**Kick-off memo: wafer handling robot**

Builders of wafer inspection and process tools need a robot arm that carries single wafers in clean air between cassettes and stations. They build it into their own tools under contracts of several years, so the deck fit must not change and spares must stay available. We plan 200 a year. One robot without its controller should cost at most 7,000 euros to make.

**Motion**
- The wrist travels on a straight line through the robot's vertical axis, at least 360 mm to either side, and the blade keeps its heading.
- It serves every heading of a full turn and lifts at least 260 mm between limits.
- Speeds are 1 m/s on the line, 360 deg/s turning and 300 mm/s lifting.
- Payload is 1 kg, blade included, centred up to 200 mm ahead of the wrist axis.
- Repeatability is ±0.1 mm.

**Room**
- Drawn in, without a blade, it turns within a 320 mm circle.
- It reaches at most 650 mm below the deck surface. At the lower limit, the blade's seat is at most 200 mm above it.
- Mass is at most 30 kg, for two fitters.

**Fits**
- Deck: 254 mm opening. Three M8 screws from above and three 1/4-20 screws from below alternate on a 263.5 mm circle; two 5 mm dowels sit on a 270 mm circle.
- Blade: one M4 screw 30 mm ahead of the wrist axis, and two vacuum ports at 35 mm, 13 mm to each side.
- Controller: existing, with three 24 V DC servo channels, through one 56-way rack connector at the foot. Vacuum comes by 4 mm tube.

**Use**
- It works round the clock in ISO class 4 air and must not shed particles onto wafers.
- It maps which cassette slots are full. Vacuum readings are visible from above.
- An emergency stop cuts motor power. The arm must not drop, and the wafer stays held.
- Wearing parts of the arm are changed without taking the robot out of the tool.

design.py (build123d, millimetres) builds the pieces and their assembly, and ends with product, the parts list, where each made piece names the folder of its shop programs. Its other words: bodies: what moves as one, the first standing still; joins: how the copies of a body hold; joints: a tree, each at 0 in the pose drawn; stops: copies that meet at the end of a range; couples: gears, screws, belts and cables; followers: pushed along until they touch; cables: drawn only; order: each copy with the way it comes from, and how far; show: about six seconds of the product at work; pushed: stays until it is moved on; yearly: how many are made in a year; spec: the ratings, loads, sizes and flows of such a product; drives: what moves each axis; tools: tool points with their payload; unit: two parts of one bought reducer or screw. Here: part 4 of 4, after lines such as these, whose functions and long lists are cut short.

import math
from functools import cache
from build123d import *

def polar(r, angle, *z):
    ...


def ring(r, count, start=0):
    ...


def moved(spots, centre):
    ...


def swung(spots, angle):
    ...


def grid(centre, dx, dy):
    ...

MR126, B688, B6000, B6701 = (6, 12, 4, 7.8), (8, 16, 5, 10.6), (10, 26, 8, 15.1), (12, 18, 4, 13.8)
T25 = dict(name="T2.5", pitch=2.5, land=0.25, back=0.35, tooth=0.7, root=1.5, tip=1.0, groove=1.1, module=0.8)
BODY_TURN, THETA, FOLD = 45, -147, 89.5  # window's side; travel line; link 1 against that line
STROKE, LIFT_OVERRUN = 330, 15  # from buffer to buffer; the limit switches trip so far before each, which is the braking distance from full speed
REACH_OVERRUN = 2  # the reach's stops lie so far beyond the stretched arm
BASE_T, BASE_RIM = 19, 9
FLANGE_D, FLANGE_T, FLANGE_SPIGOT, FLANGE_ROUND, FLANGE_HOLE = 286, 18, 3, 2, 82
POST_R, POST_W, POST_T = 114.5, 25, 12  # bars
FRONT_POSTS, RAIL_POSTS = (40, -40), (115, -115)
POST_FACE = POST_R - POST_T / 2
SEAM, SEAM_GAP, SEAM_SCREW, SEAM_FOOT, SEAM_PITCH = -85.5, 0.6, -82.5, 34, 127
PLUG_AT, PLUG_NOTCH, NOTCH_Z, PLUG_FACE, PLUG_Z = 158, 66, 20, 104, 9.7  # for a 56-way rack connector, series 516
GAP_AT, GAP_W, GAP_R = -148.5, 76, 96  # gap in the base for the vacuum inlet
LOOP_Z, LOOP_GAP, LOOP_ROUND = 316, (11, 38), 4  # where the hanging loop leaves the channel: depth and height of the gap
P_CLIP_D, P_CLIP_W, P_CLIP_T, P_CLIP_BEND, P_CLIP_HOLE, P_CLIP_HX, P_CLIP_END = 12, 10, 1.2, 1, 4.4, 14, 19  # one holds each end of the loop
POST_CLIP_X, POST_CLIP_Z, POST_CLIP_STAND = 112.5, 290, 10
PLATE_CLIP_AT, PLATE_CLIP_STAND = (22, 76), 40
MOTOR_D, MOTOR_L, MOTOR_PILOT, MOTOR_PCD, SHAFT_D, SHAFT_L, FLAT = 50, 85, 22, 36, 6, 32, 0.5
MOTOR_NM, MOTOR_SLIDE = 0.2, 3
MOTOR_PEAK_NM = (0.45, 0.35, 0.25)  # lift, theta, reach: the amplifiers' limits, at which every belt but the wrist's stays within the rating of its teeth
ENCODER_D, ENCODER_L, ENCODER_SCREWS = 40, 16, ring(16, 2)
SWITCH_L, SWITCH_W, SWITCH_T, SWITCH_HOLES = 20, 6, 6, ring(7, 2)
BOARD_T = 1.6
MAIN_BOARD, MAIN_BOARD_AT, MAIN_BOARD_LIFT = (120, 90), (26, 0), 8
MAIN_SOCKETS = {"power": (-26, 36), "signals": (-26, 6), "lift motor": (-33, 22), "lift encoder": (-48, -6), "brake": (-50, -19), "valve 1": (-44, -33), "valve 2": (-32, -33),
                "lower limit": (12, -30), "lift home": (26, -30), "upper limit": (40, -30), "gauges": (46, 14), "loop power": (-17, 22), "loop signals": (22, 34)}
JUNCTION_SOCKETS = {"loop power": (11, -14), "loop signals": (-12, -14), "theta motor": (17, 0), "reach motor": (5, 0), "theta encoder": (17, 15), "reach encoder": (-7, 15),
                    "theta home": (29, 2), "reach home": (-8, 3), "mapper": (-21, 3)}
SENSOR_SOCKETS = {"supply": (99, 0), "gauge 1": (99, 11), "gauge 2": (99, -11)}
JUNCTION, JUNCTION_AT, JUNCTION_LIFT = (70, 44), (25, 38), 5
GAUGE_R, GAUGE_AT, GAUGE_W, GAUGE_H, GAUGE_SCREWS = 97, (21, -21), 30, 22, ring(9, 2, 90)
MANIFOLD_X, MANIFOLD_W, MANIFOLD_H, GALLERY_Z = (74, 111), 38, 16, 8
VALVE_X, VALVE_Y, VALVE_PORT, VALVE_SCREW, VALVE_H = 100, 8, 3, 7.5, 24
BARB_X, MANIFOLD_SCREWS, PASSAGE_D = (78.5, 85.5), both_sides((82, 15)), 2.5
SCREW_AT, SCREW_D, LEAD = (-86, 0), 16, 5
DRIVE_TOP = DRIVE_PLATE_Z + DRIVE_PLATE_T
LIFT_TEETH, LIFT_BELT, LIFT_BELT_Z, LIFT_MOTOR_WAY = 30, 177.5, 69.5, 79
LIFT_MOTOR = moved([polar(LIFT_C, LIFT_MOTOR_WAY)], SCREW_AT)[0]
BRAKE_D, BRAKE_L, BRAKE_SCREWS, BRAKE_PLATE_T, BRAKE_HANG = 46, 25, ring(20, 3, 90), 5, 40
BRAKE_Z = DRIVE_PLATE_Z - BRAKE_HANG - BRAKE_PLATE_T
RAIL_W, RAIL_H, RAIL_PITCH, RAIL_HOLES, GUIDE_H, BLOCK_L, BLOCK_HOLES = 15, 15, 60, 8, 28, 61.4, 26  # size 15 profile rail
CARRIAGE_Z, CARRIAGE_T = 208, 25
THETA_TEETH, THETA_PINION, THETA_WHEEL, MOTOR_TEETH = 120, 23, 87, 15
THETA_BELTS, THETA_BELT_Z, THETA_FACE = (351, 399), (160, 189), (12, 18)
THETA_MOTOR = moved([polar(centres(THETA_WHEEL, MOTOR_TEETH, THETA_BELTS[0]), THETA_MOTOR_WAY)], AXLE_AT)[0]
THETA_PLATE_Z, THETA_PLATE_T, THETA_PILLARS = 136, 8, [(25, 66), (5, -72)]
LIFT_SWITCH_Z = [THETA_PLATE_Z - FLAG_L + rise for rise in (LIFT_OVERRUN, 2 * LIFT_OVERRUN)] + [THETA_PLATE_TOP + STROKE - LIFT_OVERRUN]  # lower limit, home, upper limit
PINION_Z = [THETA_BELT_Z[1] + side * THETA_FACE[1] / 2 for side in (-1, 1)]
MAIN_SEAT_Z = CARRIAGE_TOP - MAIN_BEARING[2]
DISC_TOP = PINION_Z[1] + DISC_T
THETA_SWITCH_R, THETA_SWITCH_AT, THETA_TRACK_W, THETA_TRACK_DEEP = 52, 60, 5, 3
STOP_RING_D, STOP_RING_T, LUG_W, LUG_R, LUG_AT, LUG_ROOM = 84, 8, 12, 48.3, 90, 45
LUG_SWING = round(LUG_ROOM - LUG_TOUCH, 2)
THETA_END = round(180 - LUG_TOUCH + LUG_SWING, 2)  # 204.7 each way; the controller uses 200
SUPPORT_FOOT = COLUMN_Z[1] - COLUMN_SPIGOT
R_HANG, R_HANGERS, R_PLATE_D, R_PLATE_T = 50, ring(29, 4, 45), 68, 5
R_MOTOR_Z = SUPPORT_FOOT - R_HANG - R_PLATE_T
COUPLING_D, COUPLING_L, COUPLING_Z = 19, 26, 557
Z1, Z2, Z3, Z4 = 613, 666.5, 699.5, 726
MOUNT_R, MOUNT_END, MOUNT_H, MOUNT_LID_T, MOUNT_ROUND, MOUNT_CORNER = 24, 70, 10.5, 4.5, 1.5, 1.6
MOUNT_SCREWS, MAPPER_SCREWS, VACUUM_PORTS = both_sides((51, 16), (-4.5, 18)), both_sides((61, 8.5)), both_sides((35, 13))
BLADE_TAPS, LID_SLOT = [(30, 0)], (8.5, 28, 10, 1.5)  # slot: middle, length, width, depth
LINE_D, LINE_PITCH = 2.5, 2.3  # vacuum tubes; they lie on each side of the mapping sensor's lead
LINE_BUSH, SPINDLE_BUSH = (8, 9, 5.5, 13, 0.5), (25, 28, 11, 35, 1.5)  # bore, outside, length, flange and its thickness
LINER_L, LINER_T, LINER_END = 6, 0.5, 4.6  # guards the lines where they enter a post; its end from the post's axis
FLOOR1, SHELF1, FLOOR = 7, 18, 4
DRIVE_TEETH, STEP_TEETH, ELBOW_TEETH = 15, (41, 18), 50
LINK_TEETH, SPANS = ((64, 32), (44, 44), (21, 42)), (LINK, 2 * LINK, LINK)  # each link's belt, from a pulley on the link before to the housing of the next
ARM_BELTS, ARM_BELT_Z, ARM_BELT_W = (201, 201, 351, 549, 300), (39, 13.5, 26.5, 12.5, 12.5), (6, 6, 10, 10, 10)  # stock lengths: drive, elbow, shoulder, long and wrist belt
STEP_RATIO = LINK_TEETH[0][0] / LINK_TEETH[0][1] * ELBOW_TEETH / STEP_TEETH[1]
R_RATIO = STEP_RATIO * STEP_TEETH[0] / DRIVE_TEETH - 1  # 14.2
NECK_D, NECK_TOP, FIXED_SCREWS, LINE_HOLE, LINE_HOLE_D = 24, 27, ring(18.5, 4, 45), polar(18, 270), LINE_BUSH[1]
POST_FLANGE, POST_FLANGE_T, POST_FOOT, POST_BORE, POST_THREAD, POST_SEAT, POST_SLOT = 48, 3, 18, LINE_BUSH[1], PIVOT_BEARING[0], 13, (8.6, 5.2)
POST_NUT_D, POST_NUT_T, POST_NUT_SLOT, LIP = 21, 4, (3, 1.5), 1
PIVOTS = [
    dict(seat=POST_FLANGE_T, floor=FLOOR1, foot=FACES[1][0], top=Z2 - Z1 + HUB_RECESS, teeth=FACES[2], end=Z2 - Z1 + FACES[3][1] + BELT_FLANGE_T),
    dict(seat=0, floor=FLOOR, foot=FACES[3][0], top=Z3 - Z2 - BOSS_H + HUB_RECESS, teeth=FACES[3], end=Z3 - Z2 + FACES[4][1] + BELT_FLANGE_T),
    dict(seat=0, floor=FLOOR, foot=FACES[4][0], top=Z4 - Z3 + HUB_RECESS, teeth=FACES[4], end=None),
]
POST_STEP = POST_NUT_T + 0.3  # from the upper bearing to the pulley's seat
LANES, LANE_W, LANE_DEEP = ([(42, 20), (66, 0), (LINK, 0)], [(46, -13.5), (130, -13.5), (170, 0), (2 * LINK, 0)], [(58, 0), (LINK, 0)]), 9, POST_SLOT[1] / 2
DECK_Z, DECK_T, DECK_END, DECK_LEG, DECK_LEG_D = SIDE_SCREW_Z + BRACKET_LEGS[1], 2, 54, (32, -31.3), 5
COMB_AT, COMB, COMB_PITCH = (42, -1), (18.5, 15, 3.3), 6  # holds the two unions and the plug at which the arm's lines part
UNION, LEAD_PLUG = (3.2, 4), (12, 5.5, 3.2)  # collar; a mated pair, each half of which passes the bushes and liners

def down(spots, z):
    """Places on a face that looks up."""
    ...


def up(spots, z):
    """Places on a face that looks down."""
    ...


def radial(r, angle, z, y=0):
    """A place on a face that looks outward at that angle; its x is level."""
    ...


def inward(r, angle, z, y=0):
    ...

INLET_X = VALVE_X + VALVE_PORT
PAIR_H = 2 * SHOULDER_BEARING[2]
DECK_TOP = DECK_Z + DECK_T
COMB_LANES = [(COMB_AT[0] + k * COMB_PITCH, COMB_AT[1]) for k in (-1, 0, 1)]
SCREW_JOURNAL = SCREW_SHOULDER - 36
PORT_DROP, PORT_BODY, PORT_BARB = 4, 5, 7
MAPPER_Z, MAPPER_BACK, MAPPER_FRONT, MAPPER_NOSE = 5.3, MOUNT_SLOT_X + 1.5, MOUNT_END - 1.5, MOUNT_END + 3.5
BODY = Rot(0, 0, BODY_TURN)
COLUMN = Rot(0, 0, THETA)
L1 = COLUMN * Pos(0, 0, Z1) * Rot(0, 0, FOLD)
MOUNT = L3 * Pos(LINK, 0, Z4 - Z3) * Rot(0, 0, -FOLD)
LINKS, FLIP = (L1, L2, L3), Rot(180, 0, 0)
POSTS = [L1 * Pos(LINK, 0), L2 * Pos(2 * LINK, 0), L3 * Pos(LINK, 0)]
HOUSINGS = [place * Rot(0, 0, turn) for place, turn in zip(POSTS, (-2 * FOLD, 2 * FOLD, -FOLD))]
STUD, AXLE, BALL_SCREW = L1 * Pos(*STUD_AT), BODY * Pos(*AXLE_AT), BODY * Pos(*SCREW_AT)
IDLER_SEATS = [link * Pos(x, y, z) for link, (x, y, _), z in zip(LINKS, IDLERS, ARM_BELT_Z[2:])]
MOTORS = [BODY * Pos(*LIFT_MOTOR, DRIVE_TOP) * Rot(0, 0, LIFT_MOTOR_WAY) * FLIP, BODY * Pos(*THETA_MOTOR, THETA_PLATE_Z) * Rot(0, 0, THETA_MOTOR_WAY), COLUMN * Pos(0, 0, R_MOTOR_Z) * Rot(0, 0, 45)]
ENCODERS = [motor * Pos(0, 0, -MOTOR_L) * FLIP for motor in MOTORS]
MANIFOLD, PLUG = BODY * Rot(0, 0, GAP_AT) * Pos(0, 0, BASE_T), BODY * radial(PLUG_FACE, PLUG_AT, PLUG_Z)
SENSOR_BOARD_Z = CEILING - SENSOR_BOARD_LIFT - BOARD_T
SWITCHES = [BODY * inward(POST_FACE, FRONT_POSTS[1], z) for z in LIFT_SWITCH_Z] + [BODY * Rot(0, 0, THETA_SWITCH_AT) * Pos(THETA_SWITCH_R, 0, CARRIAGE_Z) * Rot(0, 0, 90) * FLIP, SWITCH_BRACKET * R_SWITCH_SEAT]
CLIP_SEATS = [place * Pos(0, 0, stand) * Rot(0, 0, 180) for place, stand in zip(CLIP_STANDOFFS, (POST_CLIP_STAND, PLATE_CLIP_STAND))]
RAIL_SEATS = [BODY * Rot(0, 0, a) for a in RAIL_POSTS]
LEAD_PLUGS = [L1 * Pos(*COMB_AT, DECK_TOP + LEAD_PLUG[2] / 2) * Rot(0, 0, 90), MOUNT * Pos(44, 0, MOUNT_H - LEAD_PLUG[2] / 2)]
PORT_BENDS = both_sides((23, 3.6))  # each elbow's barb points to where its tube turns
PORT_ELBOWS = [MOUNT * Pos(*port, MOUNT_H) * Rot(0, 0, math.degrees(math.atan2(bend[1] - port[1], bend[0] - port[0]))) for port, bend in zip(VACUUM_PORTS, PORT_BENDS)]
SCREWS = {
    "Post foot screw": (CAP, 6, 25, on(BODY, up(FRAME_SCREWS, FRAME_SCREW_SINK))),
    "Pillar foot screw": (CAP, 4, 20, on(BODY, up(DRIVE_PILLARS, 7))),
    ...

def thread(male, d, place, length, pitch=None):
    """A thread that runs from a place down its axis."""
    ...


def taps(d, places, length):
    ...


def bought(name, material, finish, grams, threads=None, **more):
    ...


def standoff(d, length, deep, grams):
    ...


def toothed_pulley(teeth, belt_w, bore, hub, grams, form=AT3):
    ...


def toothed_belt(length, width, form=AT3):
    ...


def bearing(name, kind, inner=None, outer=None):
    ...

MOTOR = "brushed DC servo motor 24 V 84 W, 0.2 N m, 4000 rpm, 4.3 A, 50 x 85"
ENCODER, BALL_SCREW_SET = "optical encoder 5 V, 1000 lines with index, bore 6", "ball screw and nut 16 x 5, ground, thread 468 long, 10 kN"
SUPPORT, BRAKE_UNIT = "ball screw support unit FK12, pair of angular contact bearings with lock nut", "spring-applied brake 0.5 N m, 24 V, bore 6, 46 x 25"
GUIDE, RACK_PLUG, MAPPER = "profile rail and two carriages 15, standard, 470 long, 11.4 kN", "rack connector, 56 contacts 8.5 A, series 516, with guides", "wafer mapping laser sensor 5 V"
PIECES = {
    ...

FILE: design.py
    "Post key": bought("parallel key DIN6885 A 2 x 2 x 10, steel C45", "steel C45", "bright steel", 0.3),
    **bearing("Top bearing", "BEARING 6000"), **bearing("Shaft bearing", "BEARING 688"),
    **bearing("Stud bearing", "ball bearing MR126 ZZ, 6 x 12 x 4, 0.71 kN", 0.7, 1), **bearing("Idler bearing", "ball bearing 6701 ZZ, 12 x 18 x 4, 0.93 kN", 1.1, 2),
    **bearing("Pivot bearing", "angular contact bearing 71802, 15 x 24 x 5, 2.1 kN, of a pair matched back to back with preload", 3, 4),
    **bearing("Main bearing", "crossed roller bearing 60 x 90 x 13, split outer ring, 24.3 kN", 127, 173),
    **bearing("Shoulder bearing", "thin section bearing 50 x 66 x 8, angular, 5 kN, of a pair matched back to back with preload", 29, 33),
    "Motor case": bought(MOTOR, "steel", "black paint", 560, taps(4, down(ring(MOTOR_PCD / 2, 4, 45), 0), 8) + taps(3, up(ENCODER_SCREWS, -MOTOR_L), 6)),
    "Motor rotor": bought(MOTOR, "steel", "ground steel", 260),
    "Encoder case": bought(ENCODER, "PBT-GF30", "black plastic", 22), "Encoder wheel": bought(ENCODER, "aluminium", "aluminium", 3),
    "Ball screw": bought(BALL_SCREW_SET, "bearing steel", "bright steel", 750, [thread(True, 12, Pos(0, 0, SCREW_JOURNAL + 12), 12, 1)]),
    "Ball nut": bought(BALL_SCREW_SET, "bearing steel", "grey steel", 190),
    "Screw support": bought(SUPPORT, "steel", "blackened steel", 200), "Screw support sleeve": bought(SUPPORT, "bearing steel", "ground steel", 45, [thread(False, 12, Pos(0, 0, -16.2), 8.3, 1)]),
    "Brake body": bought(BRAKE_UNIT, "mild steel S235", "zinc steel", 177), "Brake rotor": bought(BRAKE_UNIT, "steel hub, aluminium disc with linings", "black linings", 13),
    "Brake key": bought("parallel key DIN 6885 B 2 x 2 x 8", "steel C45", "bright steel", 0.25),
    "Rail": bought(GUIDE, "bearing steel", "ground steel", 680), "Rail block": bought(GUIDE, "bearing steel", "ground steel", 180, taps(4, down(grid((0, 0), BLOCK_HOLES, BLOCK_HOLES), GUIDE_H), 5)),
    "Buffer": bought("stop buffer 22 x 26, urethane tyre on a steel stem, for M6", "steel", "#c98a1c plastic", 16),
    "Lift motor pulley": toothed_pulley(LIFT_TEETH, 10, SHAFT_D, 20, 19, T25), "Ball screw pulley": toothed_pulley(LIFT_TEETH, 10, 10, 20, 16, T25),
    "Theta motor pulley": toothed_pulley(MOTOR_TEETH, 10, SHAFT_D, 15, 7), "Drive wheel": toothed_pulley(DRIVE_TEETH, ARM_BELT_W[0], SHAFT_D, 15, 5),
    "Lift belt": toothed_belt(LIFT_BELT, 10, T25), "Theta motor belt": toothed_belt(THETA_BELTS[0], THETA_FACE[0] - 2), "Theta belt": toothed_belt(THETA_BELTS[1], THETA_FACE[1] - 2),
    **{name: toothed_belt(length, width) for name, length, width in zip(("Drive belt", "Elbow belt", "Shoulder belt", "Long belt", "Wrist belt"), ARM_BELTS, ARM_BELT_W)},
    "Coupling": bought("bellows coupling 19 x 26, bores 6 and 8, 1 N m", "aluminium", "aluminium", 14, [thread(False, 3, radial(COUPLING_D / 2, 0, z), (COUPLING_D - bore) / 2) for z, bore in ((4, SHAFT_D), (COUPLING_L - 4, B688[0]))]),
    "Circlip": bought("shaft circlip DIN 471 8 x 0.8, groove 7.6 x 0.9", "spring steel", "blackened steel", 0.2, flexible=True),
    "Board standoff": standoff(3, MAIN_BOARD_LIFT, 5, 1.8), "Junction standoff": standoff(3, JUNCTION_LIFT, 4, 1.2), "Motor standoff": standoff(3, R_HANG, 10, 11), "Brake standoff": standoff(4, BRAKE_HANG, 10, 14),
    "Post clip standoff": standoff(4, POST_CLIP_STAND, 7, 3.5), "Plate clip standoff": standoff(4, PLATE_CLIP_STAND, 10, 14),
    "Loop clip": bought("nylon P-clip 12 mm, 10 wide, M4, black", "PA6", "black plastic", 0.9),
    **{name: bought("flanged plain bush {} x {} x {}, flange {}, plastic".format(*size), "acetal", "grey plastic", grams) for name, size, grams in (("Line bush", LINE_BUSH, 0.2), ("Spindle cable bush", SPINDLE_BUSH, 2.6))},
    "Slot liner": bought("nylon sleeving, bore 6.4, wall 0.5, cut 6 long", "PA6", "white plastic", 0.1),
    "Board spacer": bought("spacer sleeve 2.7 x 5 x 6", "aluminium", "aluminium", 0.2), "Flag spacer": bought("spacer sleeve 4.3 x 12 x 15", "aluminium", "aluminium", 4),
    "Connector": bought(RACK_PLUG, "diallyl phthalate", "#1b9c94 plastic", 38), "Connector guide": bought(RACK_PLUG, "brass", "nickel", 0.8),
    "Vacuum valve": bought("solenoid valve 3/2, 24 V 1 W, 10 mm, manifold mounted, for vacuum", "PBT-GF30", "light grey plastic", 12),
    "Barb": bought("barb fitting M3 for 2.5 mm tube", "brass", "nickel", 0.5, [thread(True, 3, Pos(0, 0, 0), 3)]),
    "Tube union": bought("barbed straight union for 2.5 mm tube", "brass", "nickel", 0.3),
    "Port elbow": bought("barbed elbow M3 for 2.5 mm tube, swivelling", "brass", "nickel", 1, [thread(True, 3, Pos(0, 0, 3), 3)]),
    "Lead plug": bought("wire-to-wire plug and socket, 3 ways, 1.25 mm pitch, keyed, 1 A", "PA6", "white plastic", 0.2),
    "Vacuum inlet": bought("push-in elbow M5, 4 mm tube, swivelling", "brass", "nickel", 6, [thread(True, 5, Pos(0, 0, 0), 4)]),
    "Vacuum switch": bought("digital vacuum switch 24 V with display, 0 to -100 kPa", "PBT-GF30", "dark grey plastic", 30, taps(2.5, up(GAUGE_SCREWS, 0), 6)),
    "Stop relay": bought("relay, 24 V 0.4 W coil, two changeover contacts 8 A, for circuit boards", "PBT-GF30", "black plastic", 13),
    "Stop resistor": bought("wirewound resistor 0.47 ohm 5 W, 22 x 10 x 9", "ceramic", "white plastic", 5),
    "Optical switch": bought("reflective optical switch 5 V, 5 mm range, with a socket of 1.25 mm pitch", "PC", "black plastic", 2),
    "Mapping sensor": bought(MAPPER, "aluminium", "#8d8c88 plastic", 6, taps(2, down(MAPPER_SCREWS, MOUNT_H), 5)), "Mapping sensor lens": bought(MAPPER, "acrylic", "#8a3524 plastic", 0.1),
    "Mapping sensor nut": bought(MAPPER, "brass", "nickel", 0.8),
}
for name, pivot in zip(("First post", "Second post", "Wrist post"), PIVOTS):
    PIECES[name]["threads"] = [thread(True, POST_THREAD, Pos(0, 0, pivot["top"] + POST_STEP), POST_STEP - 0.7, 1)]
PIECES["Post nut"]["threads"] = [thread(False, POST_THREAD, Pos(0, 0, POST_NUT_T), POST_NUT_T, 1)]


def n(name, first=1, last=None):
    """The copies of a piece, first to last; all of them for a screw."""
    return [f"{name}-{k}" for k in range(first, (last or (len(SCREWS[name][3]) if name in SCREWS and first == 1 else first)) + 1)]


def one(*names):
    return [f"{name}-1" for name in names]


def at(place, *point):
    return list((place * Pos(*point)).position) if point else list(place.position)


def hinge(name, parent, child, place, z, travel=None):
    return {"name": name, "type": "hinge", "on": parent, "moves": child, "at": at(place, 0, 0, z), "axis": [0, 0, 1], **({"range": travel} if travel else {})}


def rings(name, first, last=None):
    return n(f"{name} inner", first, last) + n(f"{name} outer", first, last)


def motor(k):
    return [f"Motor case-{k}", f"Encoder case-{k}", *n("Encoder screw", 2 * k - 1, 2 * k)]


def link_parts(k):
    """What each of the three links has."""
    return ([f"{name}-{k}" for name in ("Post nut", "Slot liner", "Idler eccentric", "Idler screw")] + [f"Line bush-{k + 1}"] + n("Post screw", 4 * k - 3, 4 * k)
            + n("Pivot bearing inner", 2 * k - 1, 2 * k) + n("Idler bearing inner", 2 * k - 1, 2 * k))


def keepers(first, last):
    return n("Line keeper", first, last) + n("Keeper screw", first, last)


BODIES = {
    "frame": ["Base plate-1"],
    "lift rotor": one("Motor rotor", "Encoder wheel", "Lift motor pulley", "Set screw"),
    "ball screw": one("Ball screw", "Screw support sleeve", "Top bearing inner", "Ball screw pulley", "Brake rotor", "Brake key") + ["Set screw-2"],
    "carriage": one("Carriage", "Ball nut", "Main bearing outer", "Bearing clamp", "Theta plate", "Theta axle", "Axle sleeve", "Axle spacer", "Theta motor belt", "Theta belt", "Junction board") + motor(2)
    + n("Slide bracket", 1, 2) + n("Rail block", 1, 4) + n("Theta pillar", 1, 2) + n("Theta drive washer", 1, 3) + n("Shaft bearing inner", 1, 2) + n("Junction standoff", 1, 4) + n("Board screw", 5, 8)
    + n("Optical switch", 4) + n("Switch screw", 7, 8) + n("Block screw") + n("Clamp screw") + n("Carriage screw") + n("Theta drive screw") + n("Theta plate screw") + n("Theta motor screw")
    + n("Lift bolt") + n("Lift lock nut", 1, 4) + one("Plate clip standoff", "Spindle cable bush", "Flag spacer", "Flag screw") + ["Loop clip-2", "Clip screw-2", "Theta stop pin-3"],
    "theta rotor": ["Motor rotor-2", "Encoder wheel-2", "Theta motor pulley-1", "Set screw-3"],
    "theta step": ["Theta step pulley-1"] + n("Shaft bearing outer", 1, 2),
    "column": one("Column tube", "Spindle", "Main bearing inner", "Theta pulley", "Shoulder support", "Motor plate", "Fixed pulley") + motor(3) + n("Pulley disc", 1, 2) + n("Theta stop pin", 1, 2) + n("Motor standoff", 1, 4)
    + n("Shaft bearing outer", 3, 4) + n("Shoulder bearing inner", 1, 2) + one("Shoulder dowel", "Line bush") + n("Motor screw", 5, 8) + n("Spindle screw") + n("Disc screw") + n("Column screw") + n("Motor plate screw") + n("Fixed pulley screw"),
    "reach rotor": ["Motor rotor-3", "Encoder wheel-3"] + one("Coupling", "Extension shaft", "Shaft spacer", "Circlip", "Drive wheel") + n("Shaft bearing inner", 3, 4) + n("Set screw", 4, 6),
    "stop ring": one("Stop ring"),
    "link 1": one("Link one", "Shoulder lid", "Elbow lid", "Shoulder ring", "Reach stop pin", "Switch bracket", "Line deck", "Lead plug", "Pulley stud", "Stud foot washer", "Stud nut", "Stud screw",
                  "Drive belt", "Elbow belt", "Shoulder belt", "Stud spacer", "First post", "First sleeve", "First post pulley", "Post key")
    + link_parts(1) + keepers(1, 1) + n("Shoulder bearing outer", 1, 2) + n("Stud bearing inner", 1, 2) + n("Long belt flange", 1, 2) + n("Tube union", 1, 2) + n("Optical switch", 5)
    + n("Home switch screw") + n("Side screw") + n("Deck screw") + n("Ring screw") + n("Lid screw", 1, 5) + n("Elbow lid screw"),
    "step pulley": one("Step pulley") + n("Stud bearing outer", 1, 2),
    "link 2": one("Link two", "Link two lid", "First housing", "Elbow pulley", "Elbow pin", "Hub dowel", "Long belt", "Second post", "Second sleeve", "Second post pulley") + ["Post key-2"]
    + link_parts(2) + keepers(2, 3) + n("Belt flange", 1, 2) + n("Wrist belt flange", 1, 2) + n("Pivot bearing outer", 1, 2) + n("First hub screw") + n("Lid screw", 6, 13),
    "link 3": one("Link three", "Link three lid", "Second housing", "Wrist belt", "Wrist post", "Wrist sleeve") + ["Hub dowel-2"]
    + link_parts(3) + keepers(4, 4) + n("Pivot bearing outer", 3, 4) + n("Second hub screw") + n("Lid screw", 14, 19),
    "mount": one("Tool mount", "Mount lid", "Wrist hub", "Mapping sensor", "Mapping sensor lens", "Mapping sensor nut") + ["Hub dowel-3", "Lead plug-2"] + n("Port elbow", 1, 2)
    + n("Pivot bearing outer", 5, 6) + n("Wrist hub screw") + n("Mount lid screw") + n("Mapper screw"),
    **{f"idler {k}": n("Idler", k, k) + n("Idler bearing outer", 2 * k - 1, 2 * k) for k in (1, 2, 3)},
}


def joined(how, name, holders, each=1):
    """Joins the copies of a piece, so many to each holder in turn."""
    return [[copy, holders[k // each], how] for k, copy in enumerate(n(name, 1, each * len(holders)))]


POST_NAMES, HOUSING_NAMES = one("First post", "Second post", "Wrist post"), one("First housing", "Second housing", "Wrist hub")

JOINS = (joined("press", "Mounting bush", one("Top flange"), 3) + joined("press", "Post dowel", n("Rail post", 1, 2) + n("Front post", 1, 2), 4)
         + joined("press", "Shaft bearing outer", one("Theta step pulley", "Shoulder support"), 2) + joined("press", "Stud bearing outer", one("Step pulley"), 2)
         + joined("press", "Pivot bearing outer", HOUSING_NAMES, 2) + joined("press", "Idler bearing outer", n("Idler", 1, 3), 2)
         + joined("press", "Shoulder dowel", one("Shoulder support")) + joined("press", "Hub dowel", HOUSING_NAMES)
         + joined("press", "Theta stop pin", one("Theta pulley", "Theta pulley", "Carriage")) + joined("press", "Reach stop pin", one("Shoulder ring"))
         + joined("press", "First post pulley", POST_NAMES[:1]) + joined("press", "Second post pulley", POST_NAMES[1:2])
         + joined("press", "Top bearing inner", one("Ball screw")) + joined("press", "Idler bearing inner", n("Idler eccentric", 1, 3), 2)
         + joined("press", "Encoder wheel", n("Motor rotor", 1, 3)) + joined("press", "Elbow pin", one("Elbow pulley"))
         + joined("glue", "Gallery plug", one("Vacuum manifold"), 3)  # anaerobic thread sealant
         + joined("glue", "Set screw", one("Lift motor pulley", "Ball screw pulley", "Theta motor pulley", "Drive wheel", "Coupling", "Coupling"))  # thread locker that a key can undo
         + joined("glue", "Elbow pulley", one("First housing")) + joined("glue", "Belt flange", one("Elbow pulley"), 2)  # retaining compound
         + joined("glue", "Long belt flange", one("First post pulley"), 2) + joined("glue", "Wrist belt flange", one("Second post pulley"), 2)
         + joined("glue", "Line bush", one("Fixed pulley") + POST_NAMES) + joined("glue", "Slot liner", POST_NAMES)
         + [["Lead plug-2", "Mount lid-1", "glue"],  # the sensor's half only
            ["Stop relay-1", "Interface board-1", "glue"], ["Stop resistor-1", "Interface board-1", "glue"],  # soldered
            ["Spindle cable bush-1", "Theta plate-1", "glue"], ["Seam strip-1", "Cover-1", "glue"],  # the strip is bonded under one edge only: without its screws the cover unwraps
            ["Circlip-1", "Extension shaft-1", "snap"]])

UP, DOWN = [0, 0, 1], [0, 0, -1]


def put(copies, way=UP, travel=60):
    return {"put": copies, "from": way if isinstance(way, list) else list((way * Pos(0, 0, 1)).position - way.position), "travel": travel}


def drive_in(use, first=1, last=None):
    """Steps that drive screws along their own axes; those that point the same way go together."""
    steps = []
    for copy in n(use, first, last):
        step = put([copy], SCREWS[use][3][int(copy.rpartition("-")[2]) - 1], SCREWS[use][2] + 8)
        if steps and math.dist(steps[-1]["from"], step["from"]) < 1e-6:
            steps[-1]["put"].append(copy)
        else:
            steps.append(step)
    return steps


def group(name, first, *steps):
    return {"group": name, "steps": [{"put": first}, *steps]}


def lay(name):
    # An endless belt isn't wound: it is slipped slack over its pulleys, or goes on with a flanged one, and is then tightened
    return {"put": [f"{name}-1"], "in_place": "wound"}


def servo(k):
    return group(f"servo {k}", [f"Motor case-{k}", f"Motor rotor-{k}"], put([f"Encoder case-{k}", f"Encoder wheel-{k}"], ENCODERS[k - 1], 30), *drive_in("Encoder screw", 2 * k - 1, 2 * k))


def pins(k):
    """The dowels of a frame post."""
    return [put(n("Post dowel", 4 * k - 3, 4 * k - 2), DOWN, 20), put(n("Post dowel", 4 * k - 1, 4 * k), UP, 20)]


def stand(name, k):
    return [put([f"@{name}"], UP, 600), *drive_in("Post foot screw", k, k)]


def rail_side(k):
    face = RAIL_SEATS[k - 1] * inward(POST_FACE, 0, 0)
    return [group(f"rail side {k}", [f"Rail post-{k}"], *pins(k), put([f"Rail-{k}", *n("Rail block", 2 * k - 1, 2 * k)], face), *drive_in("Rail screw", 8 * k - 5, 8 * k),
                  {**drive_in("Rail screw", 8 * k - 7, 8 * k - 6)[0], "aside": {block: [0, 0, 150] for block in n("Rail block", 2 * k - 1, 2 * k)}},
                  put(n("Buffer", 2 * k - 1, 2 * k), face), *drive_in("Buffer screw", 2 * k - 1, 2 * k), put([f"Slide bracket-{k}"], face), *drive_in("Block screw", 8 * k - 7, 8 * k)),
            *stand(f"rail side {k}", k)]


def post_steps(k):
    return [put([POST_NAMES[k - 1]], DOWN, 90), *drive_in("Post screw", 4 * k - 3, 4 * k), {"put": [f"Slot liner-{k}"], "path": [list(Vector(*at(POSTS[k - 1], -LINER_L - 2, 0, 0)) - POSTS[k - 1].position), [0, 0, 80]]}]


def flanges(name):
    return [put([f"{name}-1"], DOWN), put([f"{name}-2"])]


def pivot_steps(k, which, *more):
    """A housing takes its bearings aside, goes over the post, and is preloaded by the nut."""
    return [group(f"pivot {k}", [HOUSING_NAMES[k - 1]], put(rings("Pivot bearing", 2 * k - 1), DOWN), put(one(f"{which} sleeve")), put(rings("Pivot bearing", 2 * k)), put([f"Hub dowel-{k}"]), *more),
            put([f"@pivot {k}"], UP, 90), put([f"Post nut-{k}"], UP, 30)]


def post_pulley_steps(k, name, flange_name):
    return [put([f"Post key-{k}"], UP, 30), group(f"post pulley {k}", one(name), *flanges(flange_name)), put([f"@post pulley {k}"]), put([f"Line bush-{k + 1}"])]


def idler_steps(k):
    """The eccentric is pressed into the upper bearing while a tube through the empty lower seat backs the inner ring.
    The lower bearing follows under a flat punch on both its rings, with the eccentric's head and the roller's rim on a stepped nest."""
    return [group(f"idler {k}", [f"Idler-{k}"], put(rings("Idler bearing", 2 * k)), put([f"Idler eccentric-{k}"]), put(rings("Idler bearing", 2 * k - 1), DOWN)), put([f"@idler {k}"]), *drive_in("Idler screw", k, k)]


def keeper_steps(first, last):
    return [put(n("Line keeper", first, last)), *drive_in("Keeper screw", first, last)]


def clip_steps(k, standoff_name):
    return [put(one(standoff_name), CLIP_SEATS[k - 1], 20), put([f"Loop clip-{k}"], CLIP_SEATS[k - 1], 20), *drive_in("Clip screw", k, k)]


ORDER = [
    {"put": one("Base plate")},
    put(one("Connector") + n("Connector guide", 1, 2), PLUG), *drive_in("Connector screw"),
    group("manifold", one("Vacuum manifold"), *drive_in("Gallery plug"), put(n("Barb", 1, 4)), put(one("Vacuum inlet"), DOWN), put(n("Vacuum valve", 1, 2)), *drive_in("Valve screw")),
    put(["@manifold"]), *drive_in("Manifold screw"),
    group("interface board", one("Interface board"), put(one("Stop relay", "Stop resistor"))),
    put(n("Board standoff", 1, 4)), put(["@interface board"]), *drive_in("Board screw", 1, 4),
    put(n("Drive pillar", 1, 3), UP, 100), *drive_in("Pillar foot screw"),
    servo(1),
    group("lift drive", one("Drive plate"), put(one("Screw support", "Screw support sleeve")), *drive_in("Support screw"), put(one("Ball screw", "Ball nut"), UP, 100), put(["@servo 1"], UP, 500), *drive_in("Motor screw", 1, 4),
          put(one("Lift motor pulley", "Ball screw pulley"), DOWN), *drive_in("Set screw", 1, 2), lay("Lift belt"), put(one("Brake key"), BALL_SCREW * radial(0, 90, 0), 30), put(n("Brake standoff", 1, 3), DOWN),
          put(one("Brake plate"), DOWN), *drive_in("Brake plate screw"), put(one("Brake body", "Brake rotor"), DOWN), *drive_in("Brake screw")),
    put(["@lift drive"], UP, 120), *drive_in("Pillar top screw"),
    *rail_side(1), *rail_side(2),
    group("channel post", one("Front post"), *pins(3), put(one("Cable channel"), BODY * inward(0, FRONT_POSTS[0], 0)), *drive_in("Channel screw"), *clip_steps(1, "Post clip standoff")), *stand("channel post", 3),
    group("switch post", ["Front post-2"], *pins(4), put(n("Optical switch", 1, 3), SWITCHES[0]), *drive_in("Switch screw", 1, 6)), *stand("switch post", 4),
    servo(2),
    group("theta step", one("Theta step pulley"), put(rings("Shaft bearing", 1), DOWN), put(one("Axle spacer")), put(rings("Shaft bearing", 2))),
    group("theta drive", one("Theta plate"), put(["@servo 2"], DOWN), *drive_in("Theta motor screw"), put(one("Theta motor pulley")), *drive_in("Set screw", 3, 3), put(one("Theta axle") + n("Theta pillar", 1, 2)),
          *drive_in("Theta plate screw"), put(["@theta step"], UP, 80), put(one("Axle sleeve")), lay("Theta motor belt"), put(one("Spindle cable bush"), DOWN),
          put(n("Junction standoff", 1, 4), DOWN), put(one("Junction board"), DOWN), *drive_in("Board screw", 5, 8), *clip_steps(2, "Plate clip standoff"), put(one("Flag spacer"), DOWN), *drive_in("Flag screw")),
    group("theta pulley", one("Theta pulley"), put(n("Theta stop pin", 1, 2)), put(["Pulley disc-1"], DOWN), put(["Pulley disc-2"]), *drive_in("Disc screw"), put(one("Stop ring"))),
    group("carriage", one("Carriage"), put(["Optical switch-4", "Theta stop pin-3"], DOWN), *drive_in("Switch screw", 7, 8), put(rings("Main bearing", 1)), put(one("Bearing clamp")), *drive_in("Clamp screw"), put(one("Spindle")),
          put(["@theta pulley"], DOWN), *drive_in("Spindle screw"), lay("Theta belt"), put(["@theta drive"], DOWN, 100), put(n("Theta drive washer", 1, 3)), *drive_in("Theta drive screw")),
    # Brackets, ball nut and lift drive have play on their screws, which are tightened last, as the carriage is run from end to end
    put(["@carriage"], UP, 600), *drive_in("Carriage screw"), *drive_in("Lift bolt"),
    {"put": n("Lift lock nut", 1, 4), "path": [[0, 0, -15], list(polar(-80, BODY_TURN, 0))]}, put(rings("Top bearing", 1)),
    servo(3),
    group("reach motor", one("Motor plate"), put(["@servo 3"], DOWN), *drive_in("Motor screw", 5, 8), put(one("Coupling")), *drive_in("Set screw", 5, 5)),
    group("reach drive", one("Shoulder support"), put(rings("Shaft bearing", 3), DOWN), put(one("Shaft spacer")), put(rings("Shaft bearing", 4)), put(one("Extension shaft"), UP, 90), put(one("Circlip"), DOWN, 30), put(one("Drive wheel")),
          *drive_in("Set screw", 4, 4), put(one("Shoulder dowel")), put(n("Motor standoff", 1, 4), DOWN), put(["@reach motor"], DOWN), *drive_in("Motor plate screw"), *drive_in("Set screw", 6, 6)),
    put(one("Column tube"), UP, 400), *drive_in("Column screw", 1, 4), put(["@reach drive"], UP, 200), *drive_in("Column screw", 5, 8),
    group("sensor board", one("Sensor board"), put(n("Vacuum switch", 1, 2)), *drive_in("Vacuum switch screw")),
    group("flange", one("Top flange"), put(n("Mounting bush", 1, 3)), put(n("Board spacer", 1, 4), DOWN), put(["@sensor board"], DOWN), *drive_in("Sensor board screw"), put(one("Window")), *drive_in("Window screw")),
    put(["@flange"], UP, 120), *drive_in("Frame screw"),
    group("step pulley", one("Step pulley"), put(rings("Stud bearing", 1), DOWN), put(one("Stud spacer")), put(rings("Stud bearing", 2)), put(one("Pulley stud"), DOWN), *drive_in("Stud screw")),
    group("home switch", one("Switch bracket"), put(n("Optical switch", 5), DOWN), *drive_in("Home switch screw")),
    group("elbow pulley", one("Elbow pulley"), *flanges("Belt flange")),
    group("shoulder ring", one("Shoulder ring"), put(one("Reach stop pin"), DOWN, 20)),
    group("link 1", one("Link one"), put(rings("Shoulder bearing", 2), DOWN), put(rings("Shoulder bearing", 1), DOWN), put(["@shoulder ring"], DOWN), *drive_in("Ring screw"), *post_steps(1), *keeper_steps(1, 1),
          put(one("Fixed pulley")), put(one("Line bush")), *idler_steps(1), *pivot_steps(1, "First", put(["@elbow pulley"], DOWN), put(one("Elbow pin"), HOUSINGS[0] * radial(0, 0, 0), 20)),
          put(["@step pulley"]), put(one("Stud foot washer"), DOWN), put(one("Stud nut"), DOWN), lay("Elbow belt")),
    put(["@link 1"], UP, 80), *drive_in("Fixed pulley screw"), lay("Shoulder belt"), lay("Drive belt"), put(["@home switch"]), *drive_in("Side screw"),
    put(one("Line deck")), *drive_in("Deck screw"), put(n("Tube union", 1, 2) + one("Lead plug")), put(one("Elbow lid")), *drive_in("Elbow lid screw"), put(one("Shoulder lid")), *drive_in("Lid screw", 1, 5),
    group("link 2", one("Link two"), *post_steps(2)), put(["@link 2"]), *drive_in("First hub screw"), *post_pulley_steps(1, "First post pulley", "Long belt flange"), *keeper_steps(2, 3),
    *pivot_steps(2, "Second"), *idler_steps(2), lay("Long belt"), put(one("Link two lid")), *drive_in("Lid screw", 6, 13),
    group("link 3", one("Link three"), *post_steps(3)), put(["@link 3"]), *drive_in("Second hub screw"), *post_pulley_steps(2, "Second post pulley", "Wrist belt flange"), *keeper_steps(4, 4),
    *pivot_steps(3, "Wrist"), *idler_steps(3), lay("Wrist belt"), put(one("Link three lid")), *drive_in("Lid screw", 14, 19),
    put(n("Line bush", 4)), put(one("Tool mount")), *drive_in("Wrist hub screw"),
    group("mount lid", one("Mount lid"), put(one("Mapping sensor", "Mapping sensor lens", "Mapping sensor nut"), DOWN), *drive_in("Mapper screw"), put(n("Port elbow", 1, 2) + ["Lead plug-2"], DOWN)),
    put(["@mount lid"]), *drive_in("Mount lid screw"),
    # The body stays open until every lead is plugged in; the cover is then sprung open at its seam and wrapped round it
    group("cover", one("Cover"), put(one("Seam strip"), BODY * inward(0, SEAM, 0), 30)), {"put": ["@cover"], "in_place": "opened"}, *drive_in("Cover screw"),
]


def cable(d, finish, *stretches):
    """A cable along corners, given stretch by stretch as (body, frame, points); each corner is rounded to over three diameters, or to the radius that follows it."""
    corners = [(body, Vector(*at(frame, *point[:3]))) for body, frame, points in stretches for point in points]
    radii = [(*point, 3.1 * d)[3] for _, _, points in stretches for point in points]
    legs = [b - a for (_, a), (_, b) in zip(corners, corners[1:])]
    through = [(*corners[0], legs[0])]
    for (body, corner), r, before, after in zip(corners[1:], radii[1:], legs, legs[1:]):
        short = r * math.tan(math.radians(before.get_angle(after) / 2))
        through += [(body, corner - before.normalized() * short, before), (body, corner + after.normalized() * short, after)]
    through.append((*corners[-1], legs[-1]))
    through = [row for row, last in zip(through, [None] + through) if not last or (row[1] - last[1]).length > 1]
    return {"d": d, "finish": finish, "through": [[body, [round(v, 2) for v in point], [round(v, 4) for v in way.normalized()]] for body, point, way in through]}


def fixed(*points):
    return ("frame", BODY, points)


def rising(*points):
    return ("carriage", BODY, points)


def spot(angle, x, y, z):
    """A point by its place in front of the post, plug or manifold at that angle."""
    return (*swung([(x, y)], angle)[0], z)


def main_socket(name, z):
    """Out of a socket of the interface board and up to z."""
    x, y = moved([MAIN_SOCKETS[name]], MAIN_BOARD_AT)[0]
    return (x, y, BASE_T + MAIN_BOARD_LIFT + BOARD_T), (x, y, z)


def junction_socket(name, z):
    """Out of a socket of the junction board and down to z."""
    x, y = JUNCTION_AT[0] + JUNCTION_SOCKETS[name][0], JUNCTION_AT[1] - JUNCTION_SOCKETS[name][1]
    return (x, y, THETA_PLATE_Z - JUNCTION_LIFT - BOARD_T), (x, y, z)


def in_channel(x, y, *heights):
    return [spot(FRONT_POSTS[0], x, y, z) for z in heights]


CLIP_EYE = P_CLIP_D / 2 + P_CLIP_T
LOOP_X, LOOP_Y, LOOP_LANE = POST_CLIP_X - P_CLIP_HX, POST_W / 2 + POST_CLIP_STAND + CLIP_EYE, 0.3
LOOP_EYE = (PLATE_CLIP_AT[0], PLATE_CLIP_AT[1] + P_CLIP_HX)
LOOP_LEG, LOOP_FOOT, LOOP_END = (3, LOOP_EYE[1]), 42, THETA_PLATE_Z - PLATE_CLIP_STAND - CLIP_EYE
LOOP_R = 26  # ten diameters of a tube, and twelve thicknesses of the flat power cable


def hanging_loop(u, v, low, turn):
    """A line at (u, v) in the bundle: up the channel, over, down through the post's clip, round a U, up, and through the carriage's clip as far as x = turn."""
    top, (x, y, _) = LOOP_Z + v, spot(FRONT_POSTS[0], LOOP_X + u, LOOP_Y + v, 0)
    leg, lane_y = LOOP_LEG[0] + v, LOOP_LEG[1] + u
    return (fixed(*in_channel(LOOP_X + u, LOOP_LANE - v, low, top), *in_channel(LOOP_X + u, LOOP_Y + v, top, POST_CLIP_Z - P_CLIP_W)),
            rising((x, y, LOOP_FOOT + v, LOOP_R - v), (leg, lane_y, LOOP_FOOT + v, LOOP_R - v), (leg, lane_y, LOOP_END - v), (turn, lane_y, LOOP_END - v)))


def up_the_column(centre, beside, hole):
    """From under the theta plate through the spindle, where it twists, past the reach motor and through the shoulder."""
    x, y = swung([centre], BODY_TURN - THETA)[0]
    return [("column", COLUMN, [(x, y, 360), (*polar(30.5, 270 + beside), 420), (*polar(30.5, 270 + beside), R_MOTOR_Z + 15), (*moved([hole], LINE_HOLE)[0], SUPPORT_FOOT - 12)])]


DECK_LINE_Z = DECK_TOP + UNION[0] / 2


def onto_the_deck(k, hole, half):
    """One of three lines side by side (k = -1, 0, 1): up from the column, in a slack turn over the deck, to its union or plug, which is twice so long."""
    x, y = COMB_LANES[k + 1]
    return [("column", COLUMN, [(*moved([hole], LINE_HOLE)[0], Z1 + DECK_LINE_Z)]), ("link 1", L1, [(*corner, DECK_LINE_Z) for corner in ((-4 - 1.2 * k, -19 - 2.6 * k), (x, -19 - 2.6 * k), (x, y - half))])]


def out_the_arm(k, half):
    """On from the deck: down to link 1's floor, along each lane, and up through each post, where it twists."""
    (x, y), aside = COMB_LANES[k + 1], k * LINE_PITCH
    drop, bend = (moved([(1.5 * k, 1.8 * k)], corner)[0] for corner in LANES[0][:2])

    def to_post(j, y):  # from under the last keeper it rises to the liner's middle
        low = PIVOTS[j]["floor"] - LANE_DEEP + 1.3
        return [(SPANS[j] - 24, y, low), (SPANS[j] - 14, y, low + 0.9), (SPANS[j] + 1.2, y, low + 0.9)]

    low1, low = (floor - LANE_DEEP + 1.3 for floor in (FLOOR1, FLOOR))
    first = [(x, y + half, DECK_LINE_Z), (x, y + COMB[1] / 2 + 2, DECK_LINE_Z), (*drop, DECK_LINE_Z), (*drop, low1), (bend[0] - 0.7 * k, aside, low1)]
    second = [(-1.2, -aside, 22.9), (26, -8 - aside, 22.9), *[(x, y - aside, low) for x, y in [(54, LANES[1][0][1])] + LANES[1][1:3]]]
    third = [(-1.2, aside, 22.2), (43, aside, 22.2), (64, aside, low)]
    return [(f"link {j + 1}", LINKS[j], way + to_post(j, side * aside)) for j, (way, side) in enumerate(((first, 1), (second, -1), (third, 1)))] + [("mount", MOUNT, [(-1.2, -aside, MOUNT_H - LEAD_PLUG[2] / 2)])]


def vacuum_line(k, finish):
    """From a valve to its union on the deck, and from there to its port under the blade."""
    barb, hole, aside, half = (BARB_X[0], k * VALVE_Y), (0, -2.6 * k), 1.5, UNION[1] / 2 + 0.2
    low, centre = 55 - 1.5 * k, (-6, 2 * k)
    start = fixed(spot(GAP_AT, *barb, BASE_T + MANIFOLD_H + 3), spot(GAP_AT, *barb, low), (-18, -52 - 2 * k, low), (40, 8, low), *in_channel(LOOP_X + k * aside, 9, low, 150))
    end = [("mount", MOUNT, [(12, -k * 2.8, MOUNT_H - LEAD_PLUG[2] / 2), (*PORT_BENDS[k > 0], MOUNT_H - PORT_DROP)]), ("mount", PORT_ELBOWS[k > 0], [(PORT_BODY / 2 + 0.2, 0, -PORT_DROP)])]
    return [cable(LINE_D, finish, start, *hanging_loop(k * aside, -aside, 200, 42 + 2.5 * k), rising((*centre, LOOP_END + aside)), *up_the_column(centre, 1 + 5.5 * k, hole), *onto_the_deck(k, hole, half)),
            cable(LINE_D, finish, *out_the_arm(k, half), *end)]


def gauge_line(k, finish):
    """From a valve's outlet to its vacuum switch."""
    barb, low, lane, port = (BARB_X[1], k * VALVE_Y), 62 + 2 * k, (96 + 1.4 * k, -9 + 1.5 * k), polar(GAUGE_R, k * GAUGE_AT[0])
    way = [(*polar(108, 4), 553)] if k < 0 else []
    return cable(LINE_D, finish, fixed(spot(GAP_AT, *barb, BASE_T + MANIFOLD_H + 3), spot(GAP_AT, *barb, low), (-12, -50 - 2 * k, low), (44, 4, low), *in_channel(*lane, low, 555 + 2 * k), *way,
                                       (*port, 555 + 2 * k), (*port, SENSOR_BOARD_Z - 1)))


def lift_switch_lead(k, name):
    post, lane = FRONT_POSTS[1], 18 + 2.5 * k
    ends = [spot(post, POST_FACE - SWITCH_T / 2, y, z) for y, z in ((lane, 50 + 3 * k), (lane, LIFT_SWITCH_Z[k]), (SWITCH_L / 2, LIFT_SWITCH_Z[k]))]
    return cable(LEAD_D, GREY, fixed(*main_socket(name, 50 + 3 * k), *ends))


def coil_leads(*points):
    """A coil's two wires, side by side."""
    return [cable(WIRE_D, finish, fixed(*[(x + side * WIRE_D / 2, y - side * WIRE_D / 2, z) for x, y, z in points])) for side, finish in ((-1, RED), (1, DARK))]


def beside(centre, angle, z, *radii):
    return [(*moved([polar(r, angle)], centre)[0], z) for r in radii]


WIRE_D, LEAD_D, ENCODER_LEAD_D, MOTOR_LEAD_D, BUNDLE_D, POWER_D = 1.3, 2, 3, 3.5, 5, 6.5
FLAT_POWER_T, FLAT_SIGNALS_T = 2, 1  # the loop's flat cables, for continuous flexing: 4 and 12 cores
DARK, GREY, RED, GREEN, PINK = "black rubber", "grey rubber", "#b3261e rubber", "#3fae6a plastic", "#e58fa3 plastic"
MOTOR_LEADS_AT, ENCODER_LEAD_AT = MOTOR_L - 4, MOTOR_L + ENCODER_L / 2  # from the motor's face
HOME_LEAD_Z = DECK_Z - 3

# Supply, all from the controller's cabinet through the rack connector (8.5 A a contact; two contacts to each motor lead):
#   motor rails: three PWM amplifiers, 24 V, 4.3 A lasting, and limited to 9.7 A (lift), 7.5 A (theta) and 5.4 A (reach); the stop button there opens their contactor
#   brake rail: 24 V 0.31 A through a pole of that contactor, so a stop applies the brake whatever its MOSFET does
#   The stop relay's coil takes 0.02 A of that, behind a series diode, so that it doesn't slow the brake's drop. At a stop the relay parts theta and reach from their amplifiers, and closes theta's windings through the stop resistor and reach's directly
#   24 V 1 A, fused on the interface board: two valves 0.04 A each, two vacuum switches 0.04 A each; it stays on at a stop, so the wafer stays held
#   5 V 0.5 A from the converter on the interface board: three encoders 0.04 A each, five optical switches 0.02 A each, mapping sensor 0.05 A
# Motors, by 1 mm2 cores and 10 A plugs: lift from the interface board; theta and reach through the loop's flat power cable and the junction board
# Encoders (A, B, index) and switches, to the controller's inputs: the lift's from the interface board; theta's, reach's and the mapping sensor through the junction board and the loop's flat signal cable
# Brake and valves: one MOSFET and diode each on the interface board, the brake's with a Zener diode for a quick drop. Vacuum switches: through the sensor board
# The brake's plug is a JST PH and the valves' are JST XH, so that the brake can't be put on the 24 V that stays on at a stop
# The arm's three lines part on the deck and in the mount, so that a belt, a link or the lines themselves are changed without opening the body
# Each lead ends in a keyed plug on its board's socket; those plugs, and the cores within a cable, are not drawn
CABLES = [
    *[cable(d, DARK, fixed(spot(PLUG_AT, PLUG_FACE - 12, y, PLUG_Z), spot(PLUG_AT, 77, y, PLUG_Z), spot(PLUG_AT, 56, y - 8, z), *main_socket(name, z)[::-1])) for name, d, y, z in (("power", POWER_D, -15, 58), ("signals", BUNDLE_D, -7, 51))],
    cable(MOTOR_LEAD_D, RED, fixed(*main_socket("lift motor", 80), (-30, 14, 100), (-42, 12, 140), *beside(LIFT_MOTOR, -72, DRIVE_TOP + MOTOR_LEADS_AT - 16, 42), *beside(LIFT_MOTOR, -72, DRIVE_TOP + MOTOR_LEADS_AT, 42, MOTOR_D / 2))),
    cable(ENCODER_LEAD_D, GREY, fixed(*main_socket("lift encoder", 100), (-40, 0, 135), *beside(LIFT_MOTOR, -86, DRIVE_TOP + ENCODER_LEAD_AT - 32, 33), *beside(LIFT_MOTOR, -86, DRIVE_TOP + ENCODER_LEAD_AT, 33, ENCODER_D / 2))),
    *coil_leads(*main_socket("brake", 48), *beside(SCREW_AT, -20, 48, 46), *beside(SCREW_AT, -20, BRAKE_Z - 14, 36, BRAKE_D / 2)),
    *[lead for name, k, z in (("valve 1", -1, 73), ("valve 2", 1, 77))
      for lead in coil_leads(*main_socket(name, z), spot(GAP_AT, VALVE_X, k * VALVE_Y, z), spot(GAP_AT, VALVE_X, k * VALVE_Y, BASE_T + MANIFOLD_H + VALVE_H))],
    *[lift_switch_lead(k, name) for k, name in enumerate(("lower limit", "lift home", "upper limit"))],
    cable(ENCODER_LEAD_D, GREY, fixed(*main_socket("gauges", 48), *in_channel(101.5, -10.5, 48, 546), (*polar(106, 15), 546), (*SENSOR_SOCKETS["supply"], 546), (*SENSOR_SOCKETS["supply"], SENSOR_BOARD_Z))),
    *[cable(LEAD_D, GREY, fixed((*SENSOR_SOCKETS[name], SENSOR_BOARD_Z + BOARD_T), (*SENSOR_SOCKETS[name], SENSOR_BOARD_Z + 17), spot(angle, GAUGE_R, -math.copysign(GAUGE_W / 2, angle), SENSOR_BOARD_Z + 17))) for name, angle in zip(("gauge 1", "gauge 2"), GAUGE_AT)],
    *[cable(d, finish, fixed(*main_socket(name, low)), *hanging_loop(0, v, low, 36), rising(*junction_socket(name, LOOP_END - v)[::-1]))
      for name, d, finish, v, low in (("loop power", FLAT_POWER_T, DARK, 2.2, 70), ("loop signals", FLAT_SIGNALS_T, GREY, 0.5, 78))],
    cable(MOTOR_LEAD_D, RED, rising(*junction_socket("theta motor", 104), *beside(THETA_MOTOR, 80, 104, 40), *beside(THETA_MOTOR, 80, THETA_PLATE_Z - MOTOR_LEADS_AT, 40, MOTOR_D / 2))),
    cable(ENCODER_LEAD_D, GREY, rising(*junction_socket("theta encoder", 108), *beside(THETA_MOTOR, 100, 108, 33), *beside(THETA_MOTOR, 100, THETA_PLATE_Z - ENCODER_LEAD_AT, 33, ENCODER_D / 2))),
    cable(LEAD_D, GREY, rising(*junction_socket("theta home", 112), (70, 50, 112), (70, 50, CARRIAGE_Z - 3), *[spot(THETA_SWITCH_AT, THETA_SWITCH_R, y, CARRIAGE_Z - 3) for y in (-20, -SWITCH_L / 2)])),
    cable(MOTOR_LEAD_D, RED, rising(*junction_socket("reach motor", 100), (6, -4, 100)), ("column", COLUMN, [(*swung([(6, -4)], BODY_TURN - THETA)[0], 380), (0, 22.5, 415), (0, 22.5, R_MOTOR_Z - MOTOR_L)])),
    cable(ENCODER_LEAD_D, GREY, rising(*junction_socket("reach encoder", 105), (5, 3, 105)), ("column", COLUMN, [(*swung([(5, 3)], BODY_TURN - THETA)[0], 390), (-15, 0, 415), (-15, 0, R_MOTOR_Z - MOTOR_L - ENCODER_L)])),
    cable(LEAD_D, GREY, rising(*junction_socket("reach home", 110), (0, 6, 110)), *up_the_column((0, 6), -10, (-2.9, 0)), ("column", COLUMN, [(*moved([(-2.9, 0)], LINE_HOLE)[0], Z1 + HOME_LEAD_Z)]),
          ("link 1", L1, [(*polar(28, 140), HOME_LEAD_Z)]), ("link 1", SWITCHES[4], [(-SWITCH_L / 2 - 12, 0, SWITCH_T / 2), (-SWITCH_L / 2, 0, SWITCH_T / 2)])),
    cable(LEAD_D, DARK, rising(*junction_socket("mapper", 112), (-2, 0, 112)), *up_the_column((-2, 0), 1, (0, 0)), *onto_the_deck(0, (0, 0), LEAD_PLUG[0] / 2)),
    cable(LEAD_D, DARK, *out_the_arm(0, LEAD_PLUG[0] / 2), ("mount", LEAD_PLUGS[1], [(-LEAD_PLUG[0] / 2, 0, 0)])),
    cable(LEAD_D, DARK, ("mount", LEAD_PLUGS[1], [(LEAD_PLUG[0] / 2, 0, 0)]), ("mount", MOUNT, [(MAPPER_BACK, 0, MOUNT_H - LEAD_PLUG[2] / 2)])),
    *vacuum_line(1, GREEN), *vacuum_line(-1, PINK), gauge_line(1, GREEN), gauge_line(-1, PINK),
]

# Through the manifold: from each valve to the inlet, and from each blade's line to its valve
VACUUM_WAYS = [way for y in (VALVE_Y, -VALVE_Y) for way in (((INLET_X, y, MANIFOLD_H - 1), (INLET_X, 0, 1)), ((BARB_X[0], y, MANIFOLD_H - 1), (VALVE_X - VALVE_PORT, y, MANIFOLD_H - 1)))]
THETA_RATIO = THETA_WHEEL / MOTOR_TEETH * THETA_TEETH / THETA_PINION  # 30.3
EFFICIENCY = 0.88
REACH_ENDS = [-FOLD - REACH_OVERRUN, 180 - FOLD + REACH_OVERRUN]


def drive(joint, k, gain, speed, **more):
    return {"joint": joint, "by": [f"Motor case-{k}", f"Motor rotor-{k}"], "rated": round(MOTOR_NM * gain * EFFICIENCY, 1), "peak": round(MOTOR_PEAK_NM[k - 1] * gain * EFFICIENCY, 1), "speed": speed, **more}


def belted(follows, leader, wheel, leading_wheel, belt_name, ratio):
    return {"follows": follows, "drive": leader, "ratio": ratio, "between": [wheel, leading_wheel], "belt": f"{belt_name}-1"}


product = {
    "name": "/3L wafer handling robot",
    "yearly": 200,
    "pieces": PIECES,
    "bodies": BODIES,
    "joins": JOINS,
    "joints": [
        {"name": "lift", "type": "slide", "on": "frame", "moves": "carriage", "at": [0, 0, CARRIAGE_Z], "axis": [0, 0, 1], "range": [0, STROKE]},
        hinge("theta", "carriage", "column", COLUMN, MAIN_SEAT_Z + 6.5, [-THETA_END, THETA_END]),
        hinge("reach", "column", "link 1", L1, PAIR_H / 2, REACH_ENDS),
        hinge("elbow 1", "link 1", "link 2", POSTS[0], 35, sorted(-2 * end for end in REACH_ENDS)),
        hinge("elbow 2", "link 2", "link 3", POSTS[1], 21, [2 * end for end in REACH_ENDS]),
        hinge("wrist", "link 3", "mount", POSTS[2], 19, sorted(-end for end in REACH_ENDS)),
        hinge("stop ring", "column", "stop ring", COLUMN, DISC_TOP + STOP_RING_T / 2, [-LUG_SWING, LUG_SWING]),
        hinge("ball screw", "frame", "ball screw", BALL_SCREW, DRIVE_TOP),
        hinge("lift rotor", "frame", "lift rotor", MOTORS[0], -MOTOR_L / 2),
        hinge("theta step", "carriage", "theta step", AXLE, PINION_Z[0]),
        hinge("theta rotor", "carriage", "theta rotor", MOTORS[1], -MOTOR_L / 2),
        hinge("step pulley", "link 1", "step pulley", STUD, 28),
        hinge("reach rotor", "column", "reach rotor", MOTORS[2], -MOTOR_L / 2),
        *[hinge(f"idler {k}", f"link {k}", f"idler {k}", seat, 0) for k, seat in enumerate(IDLER_SEATS, 1)],
    ],
    "stops": [{"joint": "lift", "at": 0, "between": ["Rail block-1", "Buffer-1"]}, {"joint": "lift", "at": STROKE, "between": ["Rail block-2", "Buffer-2"]},
              *[{"joint": "theta", "at": end, "between": ["Stop ring-1", pin]} for end, pin in zip((THETA_END, -THETA_END), n("Theta stop pin", 1, 2))],
              *[{"joint": "reach", "at": end, "between": ["Reach stop pin-1", "Shoulder support-1"]} for end in REACH_ENDS]],
    "followers": [{"joint": "stop ring", "between": ["Stop ring-1", "Theta stop pin-3"], "pushed": True}],

    "couples": [
        {"follows": "ball screw", "drive": "lift", "ratio": -360 / LEAD, "between": ["Ball screw-1", "Ball nut-1"], "unit": True},
        belted("lift rotor", "ball screw", "Lift motor pulley-1", "Ball screw pulley-1", "Lift belt", 1),
        belted("theta step", "theta", "Theta step pulley-1", "Theta pulley-1", "Theta belt", THETA_TEETH / THETA_PINION),
        belted("theta rotor", "theta step", "Theta motor pulley-1", "Theta step pulley-1", "Theta motor belt", THETA_WHEEL / MOTOR_TEETH),
        # The arm's belts ride on the link that turns, round a pulley that stays with the link before: so each follower turns against its leader
        belted("elbow 1", "reach", "First housing-1", "Fixed pulley-1", "Shoulder belt", -LINK_TEETH[0][0] / LINK_TEETH[0][1]),
        belted("step pulley", "elbow 1", "Step pulley-1", "Elbow pulley-1", "Elbow belt", ELBOW_TEETH / STEP_TEETH[1]),
        belted("reach rotor", "step pulley", "Drive wheel-1", "Step pulley-1", "Drive belt", R_RATIO / STEP_RATIO),
        belted("elbow 2", "elbow 1", "Second housing-1", "First post pulley-1", "Long belt", -LINK_TEETH[1][0] / LINK_TEETH[1][1]),
        belted("wrist", "elbow 2", "Wrist hub-1", "Second post pulley-1", "Wrist belt", -LINK_TEETH[2][0] / LINK_TEETH[2][1]),
    ],
    "drives": [drive("lift", 1, 2000 * math.pi / LEAD, 300, brake=True), drive("theta", 2, THETA_RATIO, 360), drive("reach", 3, R_RATIO, 145)],
    "tools": [{"on": "Mount lid-1", "at": at(MOUNT, *BLADE_TAPS[0], MOUNT_H + MOUNT_LID_T), "payload_kg": 1}],
    "order": ORDER,
    "cables": CABLES,
    "show": [{"move": {"lift": 40}, "seconds": 0.4}, {"move": {"reach": -75}, "seconds": 1}, {"move": {"lift": 50}, "seconds": 0.3}, {"move": {"reach": 0}, "seconds": 1},
             {"move": {"lift": 300, "theta": 120}, "seconds": 1.4}, {"move": {"reach": -80}, "seconds": 1}, {"move": {"lift": 290}, "seconds": 0.3}, {"move": {"reach": 15}, "seconds": 1},
             {"move": {"lift": 20, "theta": 0, "reach": 0}, "seconds": 1.4}],
    "spec": {"size": [FLANGE_D, FLANGE_D, Z4 + MOUNT_H + MOUNT_LID_T], "volts": 24, "mates": [["Top flange-1", "1/4-20"]],
             "grams": 27000,
             "flows": [{"of": "air", "bar": -0.8, "in": at(MANIFOLD, *way[0]), "out": at(MANIFOLD, *way[1]), "bore": 1.2} for way in VACUUM_WAYS]},
}
